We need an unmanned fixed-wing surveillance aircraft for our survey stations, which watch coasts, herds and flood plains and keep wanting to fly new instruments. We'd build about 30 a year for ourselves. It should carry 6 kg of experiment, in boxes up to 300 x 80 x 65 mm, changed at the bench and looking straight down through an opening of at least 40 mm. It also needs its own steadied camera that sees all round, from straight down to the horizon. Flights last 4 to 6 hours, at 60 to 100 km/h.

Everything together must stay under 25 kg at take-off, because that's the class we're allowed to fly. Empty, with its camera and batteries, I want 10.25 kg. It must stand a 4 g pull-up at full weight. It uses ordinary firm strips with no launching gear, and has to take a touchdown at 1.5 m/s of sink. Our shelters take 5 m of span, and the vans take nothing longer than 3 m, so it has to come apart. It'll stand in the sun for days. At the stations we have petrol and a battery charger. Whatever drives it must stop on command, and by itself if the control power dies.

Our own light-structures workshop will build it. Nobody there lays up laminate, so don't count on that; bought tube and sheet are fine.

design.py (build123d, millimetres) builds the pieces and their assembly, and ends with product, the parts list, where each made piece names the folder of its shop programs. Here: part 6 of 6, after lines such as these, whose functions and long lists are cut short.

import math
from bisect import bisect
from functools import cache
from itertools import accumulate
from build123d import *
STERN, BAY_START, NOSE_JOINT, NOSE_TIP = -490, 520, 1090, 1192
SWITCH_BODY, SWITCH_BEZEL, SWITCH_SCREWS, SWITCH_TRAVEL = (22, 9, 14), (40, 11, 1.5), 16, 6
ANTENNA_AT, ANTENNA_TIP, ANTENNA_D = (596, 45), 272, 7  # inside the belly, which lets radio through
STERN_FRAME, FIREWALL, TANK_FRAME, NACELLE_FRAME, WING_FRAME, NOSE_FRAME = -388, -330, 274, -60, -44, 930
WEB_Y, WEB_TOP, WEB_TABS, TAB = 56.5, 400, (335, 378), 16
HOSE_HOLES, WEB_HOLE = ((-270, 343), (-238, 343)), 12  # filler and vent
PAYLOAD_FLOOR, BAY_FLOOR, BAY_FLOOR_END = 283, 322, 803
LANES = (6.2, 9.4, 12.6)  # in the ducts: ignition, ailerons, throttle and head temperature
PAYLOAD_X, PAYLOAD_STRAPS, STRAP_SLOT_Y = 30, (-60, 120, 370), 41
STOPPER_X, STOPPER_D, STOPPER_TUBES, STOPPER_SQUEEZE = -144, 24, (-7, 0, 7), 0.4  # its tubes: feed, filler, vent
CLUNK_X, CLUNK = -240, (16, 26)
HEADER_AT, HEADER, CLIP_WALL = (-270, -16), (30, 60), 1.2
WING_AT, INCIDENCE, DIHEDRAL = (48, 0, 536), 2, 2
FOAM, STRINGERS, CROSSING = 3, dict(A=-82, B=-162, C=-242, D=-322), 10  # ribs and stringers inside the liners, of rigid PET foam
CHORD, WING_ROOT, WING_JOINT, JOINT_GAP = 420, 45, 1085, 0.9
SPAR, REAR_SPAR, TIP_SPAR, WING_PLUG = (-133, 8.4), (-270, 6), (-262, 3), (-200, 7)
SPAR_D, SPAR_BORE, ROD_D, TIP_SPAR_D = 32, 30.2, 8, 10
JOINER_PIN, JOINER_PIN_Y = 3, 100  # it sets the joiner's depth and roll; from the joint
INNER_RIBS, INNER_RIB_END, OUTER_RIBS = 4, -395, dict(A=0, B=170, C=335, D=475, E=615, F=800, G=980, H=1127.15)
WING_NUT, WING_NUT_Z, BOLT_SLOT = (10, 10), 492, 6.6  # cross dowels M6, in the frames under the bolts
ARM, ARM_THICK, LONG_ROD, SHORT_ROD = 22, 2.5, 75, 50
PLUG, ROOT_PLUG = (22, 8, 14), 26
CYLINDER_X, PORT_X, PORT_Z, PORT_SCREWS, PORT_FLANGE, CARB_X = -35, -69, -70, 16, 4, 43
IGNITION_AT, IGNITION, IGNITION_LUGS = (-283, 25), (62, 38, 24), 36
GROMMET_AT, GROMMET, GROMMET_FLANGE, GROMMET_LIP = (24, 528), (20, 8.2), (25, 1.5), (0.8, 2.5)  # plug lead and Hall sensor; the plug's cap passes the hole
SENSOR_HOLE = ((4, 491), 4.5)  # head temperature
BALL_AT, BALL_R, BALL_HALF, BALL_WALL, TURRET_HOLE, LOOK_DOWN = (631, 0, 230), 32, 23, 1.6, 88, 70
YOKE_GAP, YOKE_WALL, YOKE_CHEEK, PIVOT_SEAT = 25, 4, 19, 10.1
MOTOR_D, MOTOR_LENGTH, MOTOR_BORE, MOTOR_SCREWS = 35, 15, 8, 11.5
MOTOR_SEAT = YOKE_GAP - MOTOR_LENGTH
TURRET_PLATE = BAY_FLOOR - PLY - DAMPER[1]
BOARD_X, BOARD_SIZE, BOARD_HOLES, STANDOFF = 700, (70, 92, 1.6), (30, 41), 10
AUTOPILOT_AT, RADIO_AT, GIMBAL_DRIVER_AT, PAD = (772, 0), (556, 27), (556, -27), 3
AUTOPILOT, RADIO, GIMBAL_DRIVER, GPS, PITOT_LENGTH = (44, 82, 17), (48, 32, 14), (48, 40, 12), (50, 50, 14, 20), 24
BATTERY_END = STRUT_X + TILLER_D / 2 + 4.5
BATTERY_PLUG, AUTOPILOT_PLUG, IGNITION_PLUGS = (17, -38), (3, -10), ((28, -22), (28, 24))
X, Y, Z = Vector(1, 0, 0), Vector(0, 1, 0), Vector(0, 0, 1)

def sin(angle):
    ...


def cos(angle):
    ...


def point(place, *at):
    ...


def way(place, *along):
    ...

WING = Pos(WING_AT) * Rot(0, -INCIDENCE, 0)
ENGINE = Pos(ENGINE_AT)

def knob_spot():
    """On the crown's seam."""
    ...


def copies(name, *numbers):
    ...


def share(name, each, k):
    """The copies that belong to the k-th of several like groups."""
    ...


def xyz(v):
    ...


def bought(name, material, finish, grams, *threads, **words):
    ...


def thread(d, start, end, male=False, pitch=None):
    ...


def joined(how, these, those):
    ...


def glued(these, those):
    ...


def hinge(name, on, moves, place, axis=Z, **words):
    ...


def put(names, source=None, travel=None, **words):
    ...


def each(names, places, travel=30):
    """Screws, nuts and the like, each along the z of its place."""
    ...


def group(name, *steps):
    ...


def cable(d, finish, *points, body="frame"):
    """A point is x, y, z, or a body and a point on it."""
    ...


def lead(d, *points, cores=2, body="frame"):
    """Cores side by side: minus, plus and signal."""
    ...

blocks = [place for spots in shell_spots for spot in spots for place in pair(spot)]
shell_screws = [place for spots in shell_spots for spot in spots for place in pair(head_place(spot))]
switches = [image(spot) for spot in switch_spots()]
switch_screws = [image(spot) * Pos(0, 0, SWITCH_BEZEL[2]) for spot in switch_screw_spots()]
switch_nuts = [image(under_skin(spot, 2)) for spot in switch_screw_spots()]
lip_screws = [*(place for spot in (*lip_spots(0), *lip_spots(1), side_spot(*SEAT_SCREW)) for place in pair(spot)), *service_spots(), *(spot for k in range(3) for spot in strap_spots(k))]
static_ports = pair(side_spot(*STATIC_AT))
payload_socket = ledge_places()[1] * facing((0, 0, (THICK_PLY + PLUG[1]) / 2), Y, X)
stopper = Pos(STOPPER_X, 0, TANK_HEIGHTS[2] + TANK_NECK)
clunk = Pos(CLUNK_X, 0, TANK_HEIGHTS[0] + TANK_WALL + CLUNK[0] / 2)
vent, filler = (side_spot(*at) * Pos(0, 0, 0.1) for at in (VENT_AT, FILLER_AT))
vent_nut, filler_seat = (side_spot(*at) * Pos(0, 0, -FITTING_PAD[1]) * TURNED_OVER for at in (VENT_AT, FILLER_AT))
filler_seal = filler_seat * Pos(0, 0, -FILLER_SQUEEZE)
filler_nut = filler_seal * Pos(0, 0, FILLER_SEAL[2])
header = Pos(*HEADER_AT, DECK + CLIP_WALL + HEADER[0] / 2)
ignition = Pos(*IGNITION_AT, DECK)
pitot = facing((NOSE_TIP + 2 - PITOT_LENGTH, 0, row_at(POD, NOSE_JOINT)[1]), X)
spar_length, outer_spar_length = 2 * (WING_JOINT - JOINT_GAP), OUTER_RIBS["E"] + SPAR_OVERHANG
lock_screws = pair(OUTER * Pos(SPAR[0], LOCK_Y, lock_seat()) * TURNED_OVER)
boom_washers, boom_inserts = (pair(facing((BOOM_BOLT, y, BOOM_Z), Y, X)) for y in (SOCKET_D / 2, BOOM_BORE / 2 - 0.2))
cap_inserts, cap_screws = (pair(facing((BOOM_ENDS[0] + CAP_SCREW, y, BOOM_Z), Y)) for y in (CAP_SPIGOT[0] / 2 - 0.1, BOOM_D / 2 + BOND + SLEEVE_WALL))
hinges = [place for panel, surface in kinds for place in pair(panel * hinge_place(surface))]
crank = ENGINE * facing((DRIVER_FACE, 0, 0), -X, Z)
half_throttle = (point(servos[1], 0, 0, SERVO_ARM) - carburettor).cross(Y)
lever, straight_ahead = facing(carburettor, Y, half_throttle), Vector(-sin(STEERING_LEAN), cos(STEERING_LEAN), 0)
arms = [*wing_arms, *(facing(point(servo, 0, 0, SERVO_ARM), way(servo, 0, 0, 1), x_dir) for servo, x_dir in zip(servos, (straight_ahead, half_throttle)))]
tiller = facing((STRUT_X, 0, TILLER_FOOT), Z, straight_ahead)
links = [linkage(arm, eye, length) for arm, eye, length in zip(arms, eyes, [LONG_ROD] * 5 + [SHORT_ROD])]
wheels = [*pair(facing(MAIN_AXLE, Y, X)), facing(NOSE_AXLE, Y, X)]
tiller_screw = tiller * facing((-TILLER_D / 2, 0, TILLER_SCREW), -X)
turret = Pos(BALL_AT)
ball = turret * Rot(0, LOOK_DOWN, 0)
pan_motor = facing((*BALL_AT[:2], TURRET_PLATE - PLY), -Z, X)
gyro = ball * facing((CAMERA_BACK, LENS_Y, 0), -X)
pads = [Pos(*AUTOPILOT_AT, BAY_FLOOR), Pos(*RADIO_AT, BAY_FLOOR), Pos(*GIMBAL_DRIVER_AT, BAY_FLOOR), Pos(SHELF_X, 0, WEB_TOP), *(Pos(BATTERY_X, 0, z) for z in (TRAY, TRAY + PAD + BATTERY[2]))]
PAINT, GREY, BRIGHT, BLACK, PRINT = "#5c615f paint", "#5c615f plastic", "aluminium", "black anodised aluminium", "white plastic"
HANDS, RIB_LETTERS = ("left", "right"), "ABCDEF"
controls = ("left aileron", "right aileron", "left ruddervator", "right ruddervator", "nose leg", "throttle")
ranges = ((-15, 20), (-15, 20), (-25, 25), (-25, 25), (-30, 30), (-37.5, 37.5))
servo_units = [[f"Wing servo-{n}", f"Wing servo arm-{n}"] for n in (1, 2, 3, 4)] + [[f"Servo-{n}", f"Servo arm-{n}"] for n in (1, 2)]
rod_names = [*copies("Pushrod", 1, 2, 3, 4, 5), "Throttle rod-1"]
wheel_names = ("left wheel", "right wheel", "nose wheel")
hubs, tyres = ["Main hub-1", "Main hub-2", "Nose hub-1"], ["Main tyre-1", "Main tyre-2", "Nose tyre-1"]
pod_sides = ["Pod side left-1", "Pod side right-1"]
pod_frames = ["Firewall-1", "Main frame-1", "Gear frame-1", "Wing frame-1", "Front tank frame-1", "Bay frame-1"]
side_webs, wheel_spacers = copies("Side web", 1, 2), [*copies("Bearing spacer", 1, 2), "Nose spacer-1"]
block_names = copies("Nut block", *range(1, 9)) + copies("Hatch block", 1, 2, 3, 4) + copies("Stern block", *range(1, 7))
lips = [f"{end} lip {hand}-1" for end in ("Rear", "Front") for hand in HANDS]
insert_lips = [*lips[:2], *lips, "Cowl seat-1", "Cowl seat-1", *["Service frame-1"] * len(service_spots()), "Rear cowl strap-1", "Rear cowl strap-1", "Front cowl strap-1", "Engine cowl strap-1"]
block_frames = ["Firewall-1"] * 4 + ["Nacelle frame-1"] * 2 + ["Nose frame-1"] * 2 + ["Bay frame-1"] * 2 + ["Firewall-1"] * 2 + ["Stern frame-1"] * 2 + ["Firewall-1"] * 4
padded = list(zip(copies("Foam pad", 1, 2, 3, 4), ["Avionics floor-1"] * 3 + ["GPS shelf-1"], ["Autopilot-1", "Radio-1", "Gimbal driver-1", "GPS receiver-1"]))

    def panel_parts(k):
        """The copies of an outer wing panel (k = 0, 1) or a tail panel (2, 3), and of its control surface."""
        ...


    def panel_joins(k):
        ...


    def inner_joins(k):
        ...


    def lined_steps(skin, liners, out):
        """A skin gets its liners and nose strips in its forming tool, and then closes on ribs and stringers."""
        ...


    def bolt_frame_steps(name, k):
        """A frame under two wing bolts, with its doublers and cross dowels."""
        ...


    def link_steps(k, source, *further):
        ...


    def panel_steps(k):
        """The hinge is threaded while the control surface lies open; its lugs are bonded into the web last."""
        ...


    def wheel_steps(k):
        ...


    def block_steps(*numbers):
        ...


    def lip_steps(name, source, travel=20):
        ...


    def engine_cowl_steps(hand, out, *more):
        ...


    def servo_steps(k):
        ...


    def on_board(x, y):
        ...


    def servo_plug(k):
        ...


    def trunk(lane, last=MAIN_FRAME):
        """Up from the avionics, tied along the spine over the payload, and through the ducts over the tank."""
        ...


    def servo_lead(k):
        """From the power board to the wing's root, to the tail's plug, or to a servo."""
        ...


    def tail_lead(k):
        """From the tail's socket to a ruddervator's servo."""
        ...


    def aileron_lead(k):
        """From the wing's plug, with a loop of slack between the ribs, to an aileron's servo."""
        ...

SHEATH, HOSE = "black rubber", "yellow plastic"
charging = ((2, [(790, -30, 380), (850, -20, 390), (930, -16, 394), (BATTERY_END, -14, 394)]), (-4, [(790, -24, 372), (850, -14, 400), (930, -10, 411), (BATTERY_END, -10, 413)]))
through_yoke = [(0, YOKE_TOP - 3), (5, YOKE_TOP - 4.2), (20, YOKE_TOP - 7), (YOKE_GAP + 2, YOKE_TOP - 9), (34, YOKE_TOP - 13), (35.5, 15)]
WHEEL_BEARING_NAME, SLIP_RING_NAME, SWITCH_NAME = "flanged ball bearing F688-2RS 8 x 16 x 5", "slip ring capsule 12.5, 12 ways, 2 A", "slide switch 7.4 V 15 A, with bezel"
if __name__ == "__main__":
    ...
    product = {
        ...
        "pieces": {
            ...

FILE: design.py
            "Slip ring": bought(SLIP_RING_NAME, "PC", "black plastic", 6), "Slip ring rotor": bought(SLIP_RING_NAME, "PC", "black plastic", 1),
            "Camera": bought("miniature zoom camera module, 5 V 2 W", "aluminium", "black plastic", 28),
            "Window": bought("optical window 14 x 1.5", "glass", "clear", 0.6),
            "Autopilot": bought("autopilot with gyros, accelerometers, barometer and airspeed sensor, 5 V 0.5 A", "ABS", "black plastic", 50),
            "Radio": bought("spread-spectrum command and video radio, 7.4 V 1 A", "aluminium", BRIGHT, 35),
            "Gimbal driver": bought("two-axis brushless gimbal driver, 7.4 V 2 A", "ABS", "black plastic", 18),
            "GPS receiver": bought("GPS receiver with patch antenna and compass, 5 V 0.1 A", "ABS", "black plastic", 30),
            "Antenna": bought("stub antenna 2.4 GHz, 46 long, M6 bulkhead", "TPE", "black plastic", 6, thread(6, (0, 0, 0), (0, 0, 12), True)),
            "Battery": bought("lithium-ion battery 2S6P, 7.4 V 21 Ah 20 A, with protection board, thermistor and fused charging lead", "PVC", "blue plastic", 600),
            "Ignition battery": bought("lithium-ion battery 2S2P, 7.4 V 7 Ah 5 A, with protection board, thermistor and fused charging lead", "PVC", "blue plastic", 200),
            "Battery strap": bought("hook-and-loop strap 20 wide", "webbing", "black fabric", 5, flexible=True),
            "Pitot tube": bought("pitot tube 4 x 2, brass", "brass", "brass", 2),
            "Switch": bought(SWITCH_NAME, "PA6", "black plastic", 7), "Switch slider": bought(SWITCH_NAME, "PA6", "black plastic", 1),
            "Charging socket": bought("charging socket, 4 ways, 3 A, with bezel", "PA6", "black plastic", 5),
            "Standoff": bought("brass pillar M3 x 10, tapped through", "brass", "brass", 1.7, thread(3, (0, 0, 0), (0, 0, STANDOFF))),
            "Wing nut": bought("cross dowel barrel nut M6, 10 x 10, slotted, steel", "mild steel S235", "zinc steel", 4.4, thread(6, *((x, 0, -WING_NUT[1] / 2) for x in (-WING_NUT[0] / 2, WING_NUT[0] / 2)))),
            **{name: {"bought": size, "finish": "blackened steel"} for name, size in {
                "Shell screw": "ISO7380 M3x6", "Lip screw": "ISO7380 M3x6", "Skid screw": "ISO7380 M3x10", "Skid nut": "ISO10511 M3",
                "Cap screw": "ISO7380 M3x6", "Lock screw": "ISO7380 M4x16", "Main axle": "ISO4762 M8x70", "Nose axle": "ISO7380 M8x50", "Axle nut": "ISO7040 M8",
                "Axle washer": "ISO7089 M8", "Bow bolt": "ISO4762 M5x16", "Bow washer": "ISO7089 M5", "Switch screw": "ISO7045 M2x5", "Cover screw": "TAPPING 2.2x6.5"}.items()},
            **{name: {"bought": size} for name, size in {
                "Shell insert": "INSERT M3x4", "Lid insert": "INSERT M3x4", "Cap insert": "INSERT M3x4", "Lock insert": "INSERT M4x6", "Vent nut": "ISO4035 M8", "Filler nut": "ISO4035 M10x1",
                "Clip screw": "TAPPING 2.9x9.5", "Ignition screw": "TAPPING 2.9x9.5", "Lug screw": "TAPPING 2.2x6.5", "Wing bolt": "ISO4762 M6x40",
                "Plug screw": "ISO7380 M3x14", "Plug washer": "ISO7089 M3", "Plug nut": "ISO10511 M3",
                "Lip insert": "INSERT M3x4", "Boom insert": "INSERT M5x8", "Joiner pin": f"ISO2338 {JOINER_PIN}x{SPAR_D}", "Payload screw": "ISO4762 M4x12", "Payload washer": "ISO7089 M4",
                "Damper screw": "ISO7380 M3x8", "Boom bolt": "ISO7380 M5x12", "Servo screw": "ISO4762 M3x12", "Servo nut": "ISO10511 M3", "Clevis screw": "ISO4762 M2x8", "Rod nut": "ISO4032 M3",
                "Pushrod": f"ROD M3x{LONG_ROD}", "Throttle rod": f"ROD M3x{SHORT_ROD}", "Silencer screw": "ISO4762 M4x10", "Engine screw": "ISO4762 M6x12",
                "Firewall screw": "ISO4762 M6x14", "Propeller screw": "ISO4762 M5x30", "Spinner screw": "ISO4762 M5x30",
                "Housing screw": "ISO4762 M3x8", "Strut screw": "ISO4026 M4x6", "Leg screw": "ISO4026 M3x6", "Stator screw": "ISO4762 M2.5x8", "Rotor screw": "ISO4762 M2.5x6",
                "Pivot bearing outer": "BEARING 623", "Pivot bearing inner": "BEARING 623", "Pivot screw": "ISO4762 M3x12", "Standoff screw": "ISO4762 M3x8",
                "Board screw": "ISO4762 M3x6", "Antenna nut": "ISO4032 M6", "Switch nut": "ISO4032 M2"}.items()},
        },
        "bodies": {
            "frame": ["Pod side left-1"],
            "propeller": ["Crankshaft-1", "Backplate-1", "Propeller-1", "Propeller washer-1", *share("Propeller screw", 4, 0), "Spinner-1", "Spinner screw-1"],
            **{controls[k]: [*p["surface_skins"], *p["surface_ribs"], *p["cores"], p["pin"], p["horn"]] for k, p in enumerate(map(panel_parts, range(4)))},
            "nose leg": ["Strut-1", "Spring leg left-1", "Spring leg right-1", "Tiller-1", "Strut screw-1", *share("Leg screw", 2, 0), "Nose axle-1",
                         *copies("Axle washer", 3, 4, 5, 6), "Axle nut-3", *share("Axle ring", 2, 1), *share("Wheel bearing inner", 2, 2), "Nose spacer-1"],
            "throttle": ["Throttle lever-1"],
            **{f"{name} arm": servo_units[k][1:] for k, name in enumerate(controls)},
            **{f"{name} rod": [rod_names[k], *(copy for part in ("Clevis", "Clevis screw", "Rod nut") for copy in share(part, 2, k))] for k, name in enumerate(controls)},
            **{name: [hubs[k], tyres[k], *share("Wheel bearing outer", 2, k)] for k, name in enumerate(wheel_names)},
            "yoke": ["Yoke-1", "Gimbal rotor-1", *share("Rotor screw", 3, 0), "Gimbal stator-2", *share("Stator screw", 3, 1), "Pivot bearing outer-1", "Slip ring rotor-1"],
            "camera": ["Camera ball-1", "Ball lid-1", "Lid insert-1", "Camera-1", "Camera gyro-1", "Window-1", "Gimbal rotor-2", *share("Rotor screw", 3, 1), "Pivot bearing inner-1", "Pivot screw-1"],
            "main switch": ["Switch slider-1"], "ignition switch": ["Switch slider-2"],
        },
        "joins": [
            *glued(pod_sides, [*pod_frames, "Rear keel-1", "Spine-1", "Cowl seat-1"]), [*pod_sides, "glue"], *([*names, "glue"] for names in zip(pod_sides, side_webs)),
            *glued(["Firewall-1"], ["Heat shield-1", "Firewall brace-1", "Rear keel-1"]),
            ["Service frame-1", "Pod side left-1", "glue"], ["Airbox-1", "Firewall brace-1", "glue"], ["Filter cup-1", "Cowl left-1", "glue"], ["Air filter-1", "Filter cup-1", "press"],
            *joined("press", ["Intake hose-1"], ["Engine-1", "Airbox-1"]), *joined("clamp", share("Hose clip", 2, 0), ["Intake hose-1"]),
            *(join for k, frame in enumerate(("Main frame-1", "Wing frame-1")) for join in glued(share("Wing doubler", 2, k), [frame, *share("Wing nut", 2, k)])),
            *glued(["Belly-1"], ["Bay frame-1", "Nose frame-1", "Nose cone-1", *lips, *share("Static port", 2, 0)]), *([f"Lip insert-{k + 1}", name, "press"] for k, name in enumerate(insert_lips)),
            *glued(["Cowl right-1"], ["Rear cowl strap-1", "Front cowl strap-1"]), ["Engine cowl right-1", "Engine cowl strap-1", "glue"],
            *([f"Engine cowl {hand}-1", f"Baffle {hand}-1", "glue"] for hand in HANDS),
            *glued(["Wing deck-1"], ["Firewall-1", "Main frame-1", "Wing frame-1", "Firewall brace-1"]), *glued(["Gear plate-1"], ["Main frame-1", "Gear frame-1", *share("Gear doubler", 2, 0)]),
            *glued(["Gear doubler-1"], ["Main frame-1", "Rear keel-1"]), *glued(["Gear doubler-2"], ["Gear frame-1", "Payload ledge-1"]), *glued(["Spine-1"], pod_frames[4:]),
            *glued(["Boom socket-1"], ["Stern frame-1", "Firewall-1", "Main frame-1", "Gear doubler-1"]),
            *glued(["Plug disc-1"], ["Boom-1", "Tail socket-1"]), ["Boom plug-1", "Boom-1", "glue"], *joined("press", ["Boom plug-1"], share("Boom insert", 2, 0)), *joined("press", ["Tail cap-1"], share("Cap insert", 2, 0)),
            *glued(side_webs, [*pod_frames, *share("Payload ledge", 2, 0)]), *glued(["Payload ledge-2"], ["Bay frame-1", "Payload socket-1"]),
            *glued(["Payload pan-1", "Payload floor-1"], [*share("Payload rail", 2, 0), "Window well-1"]), ["Payload window-1", "Window well-1", "glue"],
            *joined("tie", share("Payload strap", len(PAYLOAD_STRAPS), 0), ["Payload floor-1"]), *([*names, "glue"] for names in zip(side_webs, share("Web tape", 2, 0))),
            *glued(copies("Bay web", 1, 2), ["Bay frame-1", "Nose frame-1", "Avionics floor-1", "Nose tray-1", "GPS shelf-1"]), *glued(["Nose frame-1"], ["Nose tray-1", "Strut plate-1"]),
            *([name, frame, "glue"] for name, frame in zip(block_names, block_frames)), *([f"Shell insert-{k + 1}", name, "press"] for k, name in enumerate(block_names)),
            ["Rear frame tape-1", "Main frame-1", "glue"], ["Frame tape-1", "Wing frame-1", "glue"], ["Tank pad-1", "Firewall-1", "glue"], ["Tank pad-2", "Front tank frame-1", "glue"], ["Header tank-1", "Header clip-1", "clamp"],
            ["Tank stopper-1", "Tank-1", "press"], *glued(["Nose tray-1"], ["Foam pad-5", "Battery cradle-1"]), *glued(["Foam pad-6"], ["Battery-1", "Ignition battery-1"]),
            ["Pitot tube-1", "Nose cone-1", "glue"], *(join for pad, floor, unit in padded for join in glued([pad], [floor, unit])),
            *joined("tie", ["Battery strap-1"], ["Battery-1", "Ignition battery-1", "Nose tray-1"]),  # the strap closes on itself by hook and loop
            *glued(["Main spar-1", "Rear spar-1"], [*copies("Root rib", 1, 3), *share("Wing saddle", 2, 0)]),
            *glued(["Main spar-1"], ["Spar doubler-1", *share("Joiner", 2, 0), *share("Joiner pin", 2, 0), *copies("Root rib", 2, 4)]), *glued(["Nacelle frame-1"], share("Wing saddle", 2, 0)),
            *inner_joins(0), *inner_joins(1),
            *(join for k in range(4) for join in panel_joins(k)), *glued(["Tail root-1"], ["Boom-1", "Ventral fin-1"]),
            *([hubs[k], tyres[k], "glue"] for k in range(3)), *(join for k in range(3) for join in joined("press", [hubs[k]], share("Wheel bearing outer", 2, k))),
            *joined("press", ["Strut housing-1"], share("Strut bush", 2, 0)),
            *glued(["Camera ball-1"], ["Camera-1", "Window-1", "Ball lid-1"]), ["Lid insert-1", "Ball lid-1", "press"], ["Pivot bearing outer-1", "Yoke-1", "glue"],
            ["Camera gyro-1", "Camera-1", "glue"], ["Turret well-1", "Avionics floor-1", "glue"], ["Slip ring-1", "Turret plate-1", "glue"], ["Slip ring rotor-1", "Yoke-1", "glue"],
        ],
        "joints": [
            hinge("propeller", "frame", "propeller", crank),
            *(hinge(name, "frame", name, place, axis, range=list(span))
              for name, place, axis, span in zip(controls, [*hinges, tiller, lever], [Y] * 4 + [Z] * 2, ranges)),
            *(hinge(f"{name} servo", "frame", f"{name} arm", arm) for name, arm in zip(controls, arms)),
            *(hinge(f"{name} link", f"{name} arm", f"{name} rod", ends[0]) for name, (ends, rod) in zip(controls, links)),
            *(hinge(name, on, name, wheel, Z if way(wheel, 0, 0, 1).Y > 0 else -Z) for name, on, wheel in zip(wheel_names, ("frame", "frame", "nose leg"), wheels)),
            hinge("pan", "frame", "yoke", turret),
            hinge("tilt", "yoke", "camera", turret, -Y, range=[LOOK_DOWN - 90, LOOK_DOWN + 10]),
            *({"name": name, "type": "slide", "on": "frame", "moves": name, "at": xyz(place.position), "axis": xyz(way(place, -1, 0, 0)), "range": [0, SWITCH_TRAVEL]}
              for name, place in zip(("main switch", "ignition switch"), switches)),
        ],
        "loops": [{"between": [f"{name} rod", name], "at": xyz(ends[1].position), "axis": xyz(way(ends[1], 0, 0, 1))} for name, (ends, rod) in zip(controls, links)],
        "rolls": {"along": [1, 0, 0], "wheels": [list(wheel) for wheel in zip(wheel_names, tyres)]},
        "drives": [
            {"joint": "propeller", "by": ["Engine-1", "Crankshaft-1"], "rated": 5.7, "peak": 5.7, "speed": 48000},
            *({"joint": name, "by": unit, "rated": 0.85, "peak": 2.5, "speed": 290} for name, unit in zip(controls[:4], servo_units)),  # arm and horn gear the servo down by 1.25 to 1.4
            *({"joint": name, "by": unit, "rated": 0.7, "peak": 2, "speed": 400} for name, unit in zip(controls[4:], servo_units[4:])),
            *({"joint": name, "by": [f"Gimbal stator-{n}", f"Gimbal rotor-{n}"], "rated": 0.06, "peak": 0.1, "speed": 90} for n, name in ((1, "pan"), (2, "tilt"))),
        ],
        "tools": [{"on": "Payload floor-1", "at": [PAYLOAD_X, 0, PAYLOAD_FLOOR], "payload_kg": 6}],
        "carries": [{"on": ["Payload floor-1"], "newtons": 240}],  # the payload in a pull-up of 4 g
        "spec": {"size": [2770, 4510, 800], "grams": 10250, "volts": 7.4,
                 "flows": [{"of": medium, "bar": 0.1, "in": xyz(point(stopper, tube, 0, 8)), "out": xyz(point(stopper, STOPPER_TUBES[0], 0, 8)), "bore": 2}
                           for medium, tube in zip(("petrol", "air"), STOPPER_TUBES[1:])]},
        # Rails. Avionics battery, 7.4 V, 3 A in cruise (7 hours; the aircraft is rated for 4 to 6): main switch, then the power board's 15 A fuse and its
        # shunt, then a fuse for each branch: six servos (1.5 A each at stall, fuse 3 A), radio (1 A, fuse 2 A; it feeds the camera and takes its video, through
        # the slip ring), gimbal driver (2 A at most, fuse 3 A; pan motor and its encoder, and through the slip ring tilt motor, its encoder and the camera's gyro),
        # the payload's socket (1 A, fuse 2 A; its data go to the radio) and the board's converter (fuse 1 A), 5 V 0.6 A, for autopilot and GPS. The board gives the
        # autopilot the battery's voltage and current, so that it turns home on a reserve; the head's temperature comes by a lead of its own. The autopilot's six
        # pulses go through the board to the servos, by plugs at the wing's roots and joints and in the boom. Ignition battery, 7.4 V 0.7 A (10 hours): ignition
        # switch, the board's 2 A fuse and its opto-isolated cut-off, which opens on command or when the avionics lose power, then the ignition unit, with its
        # plug lead and Hall sensor. Both batteries are charged through the socket.
        # Air data: pitot tube, and two static ports whose hoses meet at the autopilot's static nipple.
        # Fuel: clunk, stopper, header tank, the carburettor's pump; filler valve to tank; tank to vent, both with slack for the service hatch.
        # Each hose end has a wire clip
        "cables": [
            *(core for k in range(6) for core in lead(1.3, *servo_lead(k), cores=3)),
            *(core for k in (2, 3) for core in lead(1.3, *tail_lead(k), cores=3)),
            *(core for side in (1, -1) for core in lead(1.3, *(point(WING, WING_PLUG[0], y * side, WING_PLUG[1]) for y in (WING_ROOT + PLUG[2], spar_length / 2 - PLUG[2])), cores=3)),
            *(core for k in (0, 1) for core in lead(1.3, *aileron_lead(k), cores=3)),
            *lead(2.2, (BATTERY_END, -24, 392), (930, -28, 392), (840, -30, 384), (785, -40, 376), (745, -66, 376), (690, -76, 388), (BAY_START, -80, 408), (380, -80, 415),
                  (330, -78, 415), point(switches[0], 7, 0, -SWITCH_BODY[2])),
            *lead(2.2, point(switches[0], -7, 0, -SWITCH_BODY[2]), (305, -72, 411), (345, -68, 407), (BAY_START, -73, 398), (630, -70, 376), (672, -56, 368), (708, -42, 358), on_board(*BATTERY_PLUG)),
            *lead(1.6, (BATTERY_END, -22, 413), (930, -22, 408), (850, -28, 378), (812, -34, 367), (790, -40, 355), (748, -64, 354), (690, -78, 364), (BAY_START, -84, 380), (380, -84, 389),
                  (328, -80, 389), point(switches[1], 7, 0, -SWITCH_BODY[2])),
            *lead(1.6, point(switches[1], -7, 0, -SWITCH_BODY[2]), (302, -76, 384), (345, -72, 379), (BAY_START, -74, 372), (630, -66, 358), (676, -52, 356), (719, -27, 354), on_board(*IGNITION_PLUGS[0])),
            *lead(1.6, on_board(*IGNITION_PLUGS[1]), (720, 16, 364), (680, -2, 398), *trunk(-LANES[0]), (-202, -3, 496), (-216, 4, 507), (-234, 13, 519), point(ignition, IGNITION[0] / 2, -11, 14)),
            cable(2, SHEATH, point(pads[0], -12, 24, PAD + AUTOPILOT[2]), (745, 22, 372), (690, 17, 400), *trunk(LANES[2]), (-215, 8, 492), (-300, 4, 491), (FIREWALL, *SENSOR_HOLE[0]), (-345, 4, 489), (-361, 3, 487),
                  point(ENGINE, CYLINDER_X + 18, 2, -112)),
            *lead(1.3, servo_plug(8), (672, 30, 354), (600, 3, 358), (540, -2, 347), (514, -10, 330), (507, -24, 312), (505, -22, 299), point(payload_socket, -4, 0, -PLUG[2])),
            cable(2, SHEATH, point(pads[1], -16, 0, PAD + RADIO[2]), (530, 18, 348), (512, -2, 336), (510, -24, 316), (511, -23, 299), point(payload_socket, 5, 0, -PLUG[2])),
            *(core for x, tail in charging for core in lead(1.3, point(switches[2], x, 0, -SWITCH_BODY[2]), (262 + x, -72, 422), (340, -74, 424 + x), (BAY_START, -79, 414 + x), (690, -70, 398 + x), (750, -58, 379 + x), *tail)),
            cable(5, SHEATH, point(ignition, -IGNITION[0] / 2, -1, 17), (FIREWALL, GROMMET_AT[0], GROMMET_AT[1] - 1.4), (-342, 24, 524), (-349, 22, 508), (-348, 18, 482), (-363, 14, 466), point(ENGINE, CYLINDER_X + 7, 5.6, -140)),
            cable(2.5, SHEATH, point(ignition, -IGNITION[0] / 2, -1, 21.5), (FIREWALL, GROMMET_AT[0], GROMMET_AT[1] + 2.6), (-340, 23, 533), (-344, 18, 552), (-343, 15, 574), (-343, 17, 606), (-344, 6, 626),
                  (-355, 0, 641), (STERN_FRAME, 0, 641), (-425, 0, 638), point(ENGINE, -85, 0, 22)),
            cable(4, SHEATH, on_board(*AUTOPILOT_PLUG), (712, -9, 352), (734, -5, 350), point(pads[0], -AUTOPILOT[0] / 2, -4, 14)),
            cable(2.5, SHEATH, point(pads[3], -GPS[0] / 2, 0, 9), (731, 4, 400), (736, 12, 372), point(pads[0], -12, 16, PAD + AUTOPILOT[2])),
            *(core for k, y, pad, unit in ((6, 27, pads[1], RADIO), (7, -14, pads[2], GIMBAL_DRIVER)) for core in lead(1.3, servo_plug(k), (672, y, 352), (610, y, 350), point(pad, 16, 0, PAD + unit[2]))),
            *(cable(2, SHEATH, point(pads[0], -12, y, PAD + AUTOPILOT[2]), (745, y, 366), (680, y, 388), (580, y, 372), point(pad, 0, 0, PAD + unit[2]))
              for y, pad, unit in ((8, pads[1], RADIO), (-12, pads[2], GIMBAL_DRIVER))),
            cable(2, SHEATH, point(pads[1], 20, 10, PAD + RADIO[2]), (582, 40, 348), (593, 44, 344), (*ANTENNA_AT, BAY_FLOOR + 8)),
            *lead(1, point(pads[2], GIMBAL_DRIVER[0] / 2, -7, 9), (596, -28, 332), (607, -6, 328), (609, -3, 316), (607, -3, 303), point(pan_motor, -MOTOR_D / 2, 0, 3), cores=3),
            cable(1.6, SHEATH, point(pads[2], GIMBAL_DRIVER[0] / 2, -12, 9), (600, -32, 335), (609, -2, 332), (609, 3, 316), (607, 4, 303), point(pan_motor, 0.7 - MOTOR_D / 2, -5, 3)),
            *(core for y, pad, unit in ((1, pads[1], RADIO), (-1, pads[2], GIMBAL_DRIVER))
              for core in lead(0.7, point(pad, unit[0] / 2, -7 * y, 11), (600, 8 * y, 340), (622, 3 * y, 340), (BALL_AT[0], 2 * y, TURRET_PLATE + 14), cores=3)),
            cable(1.2, SHEATH, point(pads[2], GIMBAL_DRIVER[0] / 2, 12, 11), (600, -4, 341), (624, 0, 343), (BALL_AT[0] + 2, 0, TURRET_PLATE + 14)),
            cable(1, SHEATH, *(point(turret, x, y, z) for x, (y, z) in zip((0, -1, -1.7, -1.7, -1.7, -1.7, -1.7, -1.7, -1.7), (*through_yoke, (35, 6), (32, 1), (28, 2.5)))), body="yoke"),
            *lead(0.5, *(point(turret, -0.65, y, z) for y, z in (*through_yoke, (35, 6), (32, 1), (28, 2.5))), cores=3, body="yoke"),
            *lead(0.5, *(point(turret, 0.65, y, z) for y, z in (*through_yoke, (36, 6), (31, 0), (20, 0))), ("camera", point(ball, 0, MOTOR_SEAT - 6, 0)), cores=3, body="yoke"),
            cable(0.8, SHEATH, point(turret, 0, YOKE_GAP, -2), *(("camera", point(ball, *at)) for at in ((0, 16, -2), (-1, 7, -1), (-5, 5.5, 0), (-16, 5.5, 0), (-19, 3.5, 0), (-16.5, 1, 0))), body="yoke"),
            *(cable(3, "clear", point(port, 0, 0, -12), point(port, 0, 0, -28), (768, 34 * side, 364), (780, 18 + 6 * side, 356), point(pads[0], 12, 20, PAD + AUTOPILOT[2])) for port, side in zip(static_ports, (1, -1))),
            cable(4, "clear", pitot.position, (1130, 6, 376), (1096, 28, 378), (1066, 41, 381), (975, 42, 390), (930, 30, 402), (830, 32, 392), (792, 30, 370), point(pads[0], 12, 30, PAD + AUTOPILOT[2])),
            cable(5, HOSE, point(clunk, CLUNK[1] / 2 + 9, 0, 0), (-190, 0, 378), (-162, 0, 405), (-151, 0, 440), point(stopper, STOPPER_TUBES[0], 0, -22)),
            cable(5, HOSE, point(stopper, STOPPER_TUBES[0], 0, 10), (-160, -7, 511), (-185, -14, 516), (-212, -16, 522), point(header, HEADER[1] / 2 + 9, 0, 0)),
            cable(5, HOSE, point(header, -HEADER[1] / 2 - 9, 0, 0), (-319, -24, 532), (-315, -38, 556), (-306, -44, 586), point(ENGINE, CARB_X + 6, -24, -9)),
            cable(5, HOSE, point(stopper, STOPPER_TUBES[1], 0, 10), (-152, 2, 513), (-180, 7, 517), (-200, 12, 514), (-218, 14, 497), (-250, 17, 489), (-292, 26, 476), (-316, 37, 446), (-321, 42, 400),
                  (-319, 40, 362), (-300, 30, 346), (-278, 36, 343), (HOSE_HOLES[0][0], WEB_Y, HOSE_HOLES[0][1]), point(filler, 0, 0, -16)),
            cable(5, HOSE, point(stopper, STOPPER_TUBES[2], 0, 10), (-143, 9, 514), (-170, 17, 519), (-200, 21, 515), (-218, 22, 497), (-250, 25, 489), (-290, 34, 474), (-313, 44, 446), (-318, 49, 400),
                  (-316, 46, 362), (-302, 22, 353), (-270, 14, 349), (-244, 32, 344), (HOSE_HOLES[1][0], WEB_Y, HOSE_HOLES[1][1]), point(vent, 0, 0, -16)),
        ],
        "order": [
            group("gear frames", *bolt_frame_steps("Main frame-1", 0), put("Rear frame tape-1", X, 20), put("Gear doubler-1", -X, 10), put("Gear plate-1", X, 30), put("Gear frame-1", X, 30), put("Gear doubler-2", X, 10)),
            put("Side web-1"), put(share("Payload ledge", 2, 0), -Y, 20), put("Side web-2", -Y, 20), put(share("Payload nut", 4, 0), Z, 20), put("Payload socket-1", Z, 20),
            put("@gear frames", Z, 110), put(share("Web tape", 2, 0), Z, 10),
            group("tank", put("Tank-1"), put("Clunk-1", turn={"at": xyz(point(clunk, -CLUNK[1] / 2, 0, -CLUNK[0] / 2)), "axis": [0, -1, 0], "angle": 90},
                                             path=[[0, 0, 20], [STOPPER_X - CLUNK_X + sum(CLUNK) / 2, 0, 0], [0, 0, 200]])), put("@tank", X, 860),
            group("wing frame", *bolt_frame_steps("Wing frame-1", 1), put("Frame tape-1", X, 20)), put("@wing frame", X, 580),
            group("front frame", put("Front tank frame-1"), put("Tank pad-2", -X, 20)), put("@front frame", X, 270),
            group("deck", put("Wing deck-1"), put("Header clip-1", Z, 20), put("Header tank-1", -X, 60), put("Clip screw-1", Z, 20),
                  put("Ignition unit-1", Z, 20), put(share("Ignition screw", 2, 0), Z, 20)), put("@deck", Z, 70),
            put("Tank stopper-1", Z, 60),
            group("firewall", put("Firewall-1"), put("Heat shield-1", -X, 20), put("Tank pad-1", X, 20), *block_steps(0, 1, 2, 3, 10, 11, *range(14, 18)),
                  put("Engine mount-5", -X, 20), put("Firewall sleeve-5", X, 12), put("Lock washer-10", X, 12), put("Firewall screw-5", X, 18)), put("@firewall", -X, 60),
            group("brace", put("Firewall brace-1"), *servo_steps(1)), put("@brace", Z, 30), put("Boom socket-1", -X, 160),
            group("stern frame", put("Stern frame-1"), *block_steps(12, 13)), put("@stern frame", -X, 30),
            group("bay frame", put("Bay frame-1"), *block_steps(8, 9)), put("@bay frame", X, 30), put("Spine-1", Z, 30), put("Rear keel-1", -Z, 30),
            group("ball", put("Camera ball-1"), put("Window-1", way(ball, 1, 0, 0), 20), put(["Gimbal stator-2", "Gimbal rotor-2"], Y, 30), put(share("Rotor screw", 3, 1), -Y, 50),
                  group("sensor", put("Camera-1"), put("Camera gyro-1", way(gyro, 0, 0, 1), 10)), put("@sensor", -Y, 50),
                  group("lid", put("Ball lid-1"), put("Lid insert-1", Y, 10)), put("@lid", -Y, 20)),
            group("turret", put("Yoke-1"), put(["Gimbal stator-1", "Gimbal rotor-1"], Z, 20), put(share("Rotor screw", 3, 0), -Z, 80), put("@ball", -Z, 80),
                  put(share("Stator screw", 3, 1), Y, 20), put(["Pivot bearing outer-1", "Pivot bearing inner-1"], -Y, 20), put("Pivot screw-1", -Y, 20),
                  group("turret plate", put("Turret plate-1"), put(share("Turret damper", 3, 0), Z, 20), put(share("Damper screw", 3, 0), -Z, 20)), put("@turret plate", Z, 20),
                  put(share("Stator screw", 3, 0), Z, 20), put(["Slip ring-1", "Slip ring rotor-1"], Z, 40)),
            group("avionics floor", put("Avionics floor-1"), put(share("Standoff", 4, 0), Z, 20), put(share("Standoff screw", 4, 0), -Z, 20), put("Antenna-1", -Z, 20), put("Antenna nut-1", Z, 20),
                  put("@turret", -Z, 30), put(share("Damper screw", 3, 1), Z, 20), put("Turret well-1", -Z, 130),
                  put("Power board-1", Z, 20), put(share("Board screw", 4, 0), Z, 20), put(share("Foam pad", 3, 0), Z, 20), put([unit for pad, floor, unit in padded[:3]], Z, 20)),
            group("tray", put("Nose tray-1"), *servo_steps(0)),
            group("bay", put("Bay web-1"), put("@avionics floor", -Y, 20), put("@tray", -Y, 20), put("Bay web-2", -Y, 20), put("GPS shelf-1", Z, 20), put("Foam pad-4", Z, 20), put("GPS receiver-1", Z, 20)),
            put("@bay", X, 30), group("nose frame", put("Nose frame-1"), *block_steps(6, 7)), put("@nose frame", X, 160),
            group("housing", put("Strut housing-1"), put("Strut bush-1", Z, 20), put("Strut bush-2", -Z, 20)), put("@housing", -Z, 30), put(share("Housing screw", 3, 0), Z, 20), put("Strut plate-1", -Z, 80),
            put("Battery cradle-1", Z, 20), put("Foam pad-5", Z, 20), put("Battery-1", Z, 70), put("Foam pad-6", Z, 20), put("Ignition battery-1", Z, 40), put("Battery strap-1", in_place="tied"),
            group("service side", put("Pod side left-1"), *lip_steps("Service frame-1", -Y), *lip_steps("Cowl seat-1", -Y, 70)), put("@service side", Y, 150),
            group("switch side", put("Pod side right-1"), *(put([f"Switch-{n}", f"Switch slider-{n}"], way(switches[n - 1], 0, 0, 1), 30) for n in (1, 2)), *each(["Charging socket-1"], switches[2:]),
                  *each(share("Switch screw", 6, 0), switch_screws), *each(share("Switch nut", 6, 0), switch_nuts)), put("@switch side", -Y, 150),
            group("nose", put("Belly-1"), put("Nose cone-1", Z, 80), put("Pitot tube-1", X, 30), *each(share("Static port", 2, 0), static_ports),
                  *(step for name, inward in zip(lips, (-Y, Y, -Y, Y)) for step in lip_steps(name, inward))), put("@nose", -Z, 220),
            group("payload tray", put("Payload floor-1"), put("Payload rail-1", Y, 20), put("Payload rail-2", -Y, 20), put(share("Payload strap", len(PAYLOAD_STRAPS), 0), in_place="threaded"),
                  group("window", put("Window well-1"), put("Payload window-1", Z, 20)), put("@window", -Z, 30), put("Payload pan-1", -Z, 30)),
            put("@payload tray", -Z, 80), put(share("Payload washer", 4, 0), -Z, 40), put(share("Payload screw", 4, 0), -Z, 50),

            *map(wheel_steps, range(3)),
            group("main gear", put("Main bow-1"), *(step for k, out in enumerate((Y, -Y)) for step in (
                put(f"Axle spacer-{k + 1}", out, 30), put(f"@{wheel_names[k]}", out, 30), put(f"Axle ring-{k + 1}", out, 20), put(f"Main axle-{k + 1}", out, 90),
                put(f"Axle washer-{k + 1}", -out, 20), put(f"Axle nut-{k + 1}", -out, 20)))),
            put("@main gear", -Z, 40), put(share("Bow washer", 4, 0), -Z, 20), put(share("Bow bolt", 4, 0), -Z, 30),
            group("nose leg", put("Strut-1"), put(["Spring leg left-1", "Spring leg right-1"], -Z, 30), put(share("Leg screw", 2, 0), X, 15),
                  put("@nose wheel", -Z, 80), put(share("Axle ring", 2, 1), -Z, 70), put(share("Axle washer", 2, 2), -Z, 70), put("Axle washer-4", Y, 20), put("Nose axle-1", Y, 70),
                  put("Axle washer-3", -Y, 20), put("Axle nut-3", -Y, 20)),
            put("@nose leg", -Z, 160), put("Tiller-1", Z, 20), *each(["Strut screw-1"], [tiller_screw], 12), *link_steps(4, Y, Z * 20, X * -40, Z * 120),

            group("engine", put(["Engine-1", "Crankshaft-1", "Throttle lever-1"]), put("Silencer-1", -X, 100), put(share("Silencer screw", 2, 0), -X, 20),
                  put(share("Engine mount", 4, 0), X, 20), put(share("Lock washer", 4, 0), -X, 8), put(share("Engine screw", 4, 0), -X, 13)),

            put("@engine", Z, 320), put(share("Firewall sleeve", 4, 0), X, 12), put(copies("Lock washer", 6, 7, 8, 9), X, 12), put(share("Firewall screw", 4, 0), X, 18),
            put("Lock washer-5", -X, 8), put("Engine screw-5", -X, 30),
            put("Firewall plug-1", Z, 60), put(share("Plug screw", 2, 0), -X, 20), put(share("Plug washer", 2, 0), X, 12), put(share("Plug nut", 2, 0), X, 12), put("Lead grommet-1", X, 10),
            *link_steps(5, half_throttle, Z * 120),
            group("intake", put("Airbox-1"), put("Intake hose-1", -X, 20), put("Hose clip-2", -X, 40), put("Hose clip-1", -X, 20)), put("@intake", path=[[12, 0, 0], [0, 0, 120]]),
            group("service hatch", put("Service hatch-1"), *each(["Vent fitting-1", "Vent nut-1", "Filler valve-1", "Filler seal-1", "Filler nut-1"], [vent, vent_nut, filler, filler_seal, filler_nut])),
            put("@service hatch", Y, 60),

            *panel_steps(2), *panel_steps(3),
            group("tail", put("Boom-1"), group("boom plug", put("Boom plug-1"), *each(share("Boom insert", 2, 0), boom_inserts, 12)), put("@boom plug", X, 200),
                  put("Plug disc-1", X, 60), put(["Tail socket-1", "Tail plug-1"], X, 70), put("Tail root-1", -X, 320), put("Ventral fin-1", -Z, 30),
                  put("Skid-1", -Z, 30), put(share("Skid screw", 2, 0), Y, 20), put(share("Skid nut", 2, 0), -Y, 20),
                  group("cap", put("Tail cap-1"), *each(share("Cap insert", 2, 0), cap_inserts, 10)), put("@cap", -X, 30), *each(share("Cap screw", 2, 0), cap_screws, 12),
                  *(put(f"@{controls[k]} panel", panel_parts(k)["out"], 60) for k in (2, 3))),
            put("@tail", -X, 280), *each(share("Saddle washer", 2, 0), boom_washers), *each(share("Boom bolt", 2, 0), boom_washers),
            group("inner wing", put("Main spar-1"), put("Spar doubler-1", Y, 1500), put("Wing saddle-1", Y, 1100), put("Wing saddle-2", -Y, 1100),
                  put("Rear spar-1", Y, 400), *(step for n, out in ((1, Y), (2, -Y)) for step in (
                      put(f"Root rib-{2 * n - 1}", out, 1100), put([f"Root socket-{n}", f"Root plug-{n}"], out, 50), *(put(name, out, 900) for name in share("Inner rib", INNER_RIBS, n - 1)[::int(out.Y)]),
                      put(f"Joiner-{n}", out, 300), put(f"Joiner pin-{n}", way(WING, 1, 0, 0), 50), put([f"Stringer {c}-{n}" for c in STRINGERS], way(WING, 0, 0, 1), 60),
                      put(f"Root rib-{2 * n}", path=[xyz(out * 4), xyz(out * 300 * cos(DIHEDRAL) + way(WING, 0, 0, 300 * sin(DIHEDRAL)))]),
                      put(f"Wing dowel-{n}", out, 240), put([f"Wing socket-{n}", f"Wing plug-{n}"], out, 30),
                      *lined_steps(f"Inner lower skin-{n}", [f"Inner lower liner-{n}", f"Inner nose strip-{n}"], way(WING, 0, 0, -1)), *lined_steps(f"Inner upper skin-{n}", [f"Inner liner-{n}"], way(WING, 0, 0, 1)))),
                  put("Nacelle frame-1", Z, 30), *block_steps(4, 5)),
            put("@inner wing", path=[[0, 0, 18], [62, 0, 0], [0, 0, 200]]), put(share("Wing sleeve", 4, 0), Z, 30), put(copies("Lock washer", *range(11, 15)), Z, 20), put(share("Wing bolt", 4, 0), Z, 50),
            *panel_steps(0), *panel_steps(1), *(put(f"@{controls[k]} panel", panel_parts(k)["out"], 300) for k in (0, 1)), *each(share("Lock screw", 2, 0), lock_screws),
            group("strapped cowl", put("Cowl right-1"), *lip_steps("Rear cowl strap-1", -Z), *lip_steps("Front cowl strap-1", -Z)),
            group("filter cowl", put("Cowl left-1"), put("Filter cup-1", -Y, 20), put("Air filter-1", -Y, 20)),
            *(put(name, path=[[0, 30 * side, 0], [30, 0, 6], [0, 0, 200]]) for name, side in (("@strapped cowl", -1), ("@filter cowl", 1))),
            *engine_cowl_steps("right", -Y, *lip_steps("Engine cowl strap-1", -Z)), *engine_cowl_steps("left", Y),
            put("Hatch-1", Z, 120), *each(share("Shell screw", len(blocks), 0), shell_screws), *each(share("Lip screw", len(lip_screws) - 1, 0), lip_screws),
            *each(["Cowl knob-1"], [knob_spot()]),
            put("Backplate-1", -X, 50), put("Propeller-1", -X, 50), put("Propeller washer-1", -X, 30), put(share("Propeller screw", 4, 0), -X, 40), put("Spinner-1", -X, 60), put("Spinner screw-1", -X, 70),
        ],
        "show": [
            {"move": {"left aileron": 20, "right aileron": -15, "left ruddervator": 25, "right ruddervator": -25, "nose leg": 30, "pan": -90, "tilt": 70}, "seconds": 1},
            {"move": {"left aileron": -15, "right aileron": 20, "left ruddervator": -25, "right ruddervator": 25, "nose leg": -30, "pan": 90, "tilt": -20, "propeller": 360}, "seconds": 1.5},
            {"move": {"left aileron": 0, "right aileron": 0, "left ruddervator": 0, "right ruddervator": 0, "nose leg": 0, "pan": 0, "tilt": 0, "throttle": -37.5, "propeller": 1080}, "seconds": 1},
            {"move": {"throttle": 37.5, "propeller": 4680, "roll": 1200, "left ruddervator": 20, "right ruddervator": 20, "pan": -60}, "seconds": 2.5, "steady": True},
        ],
    }
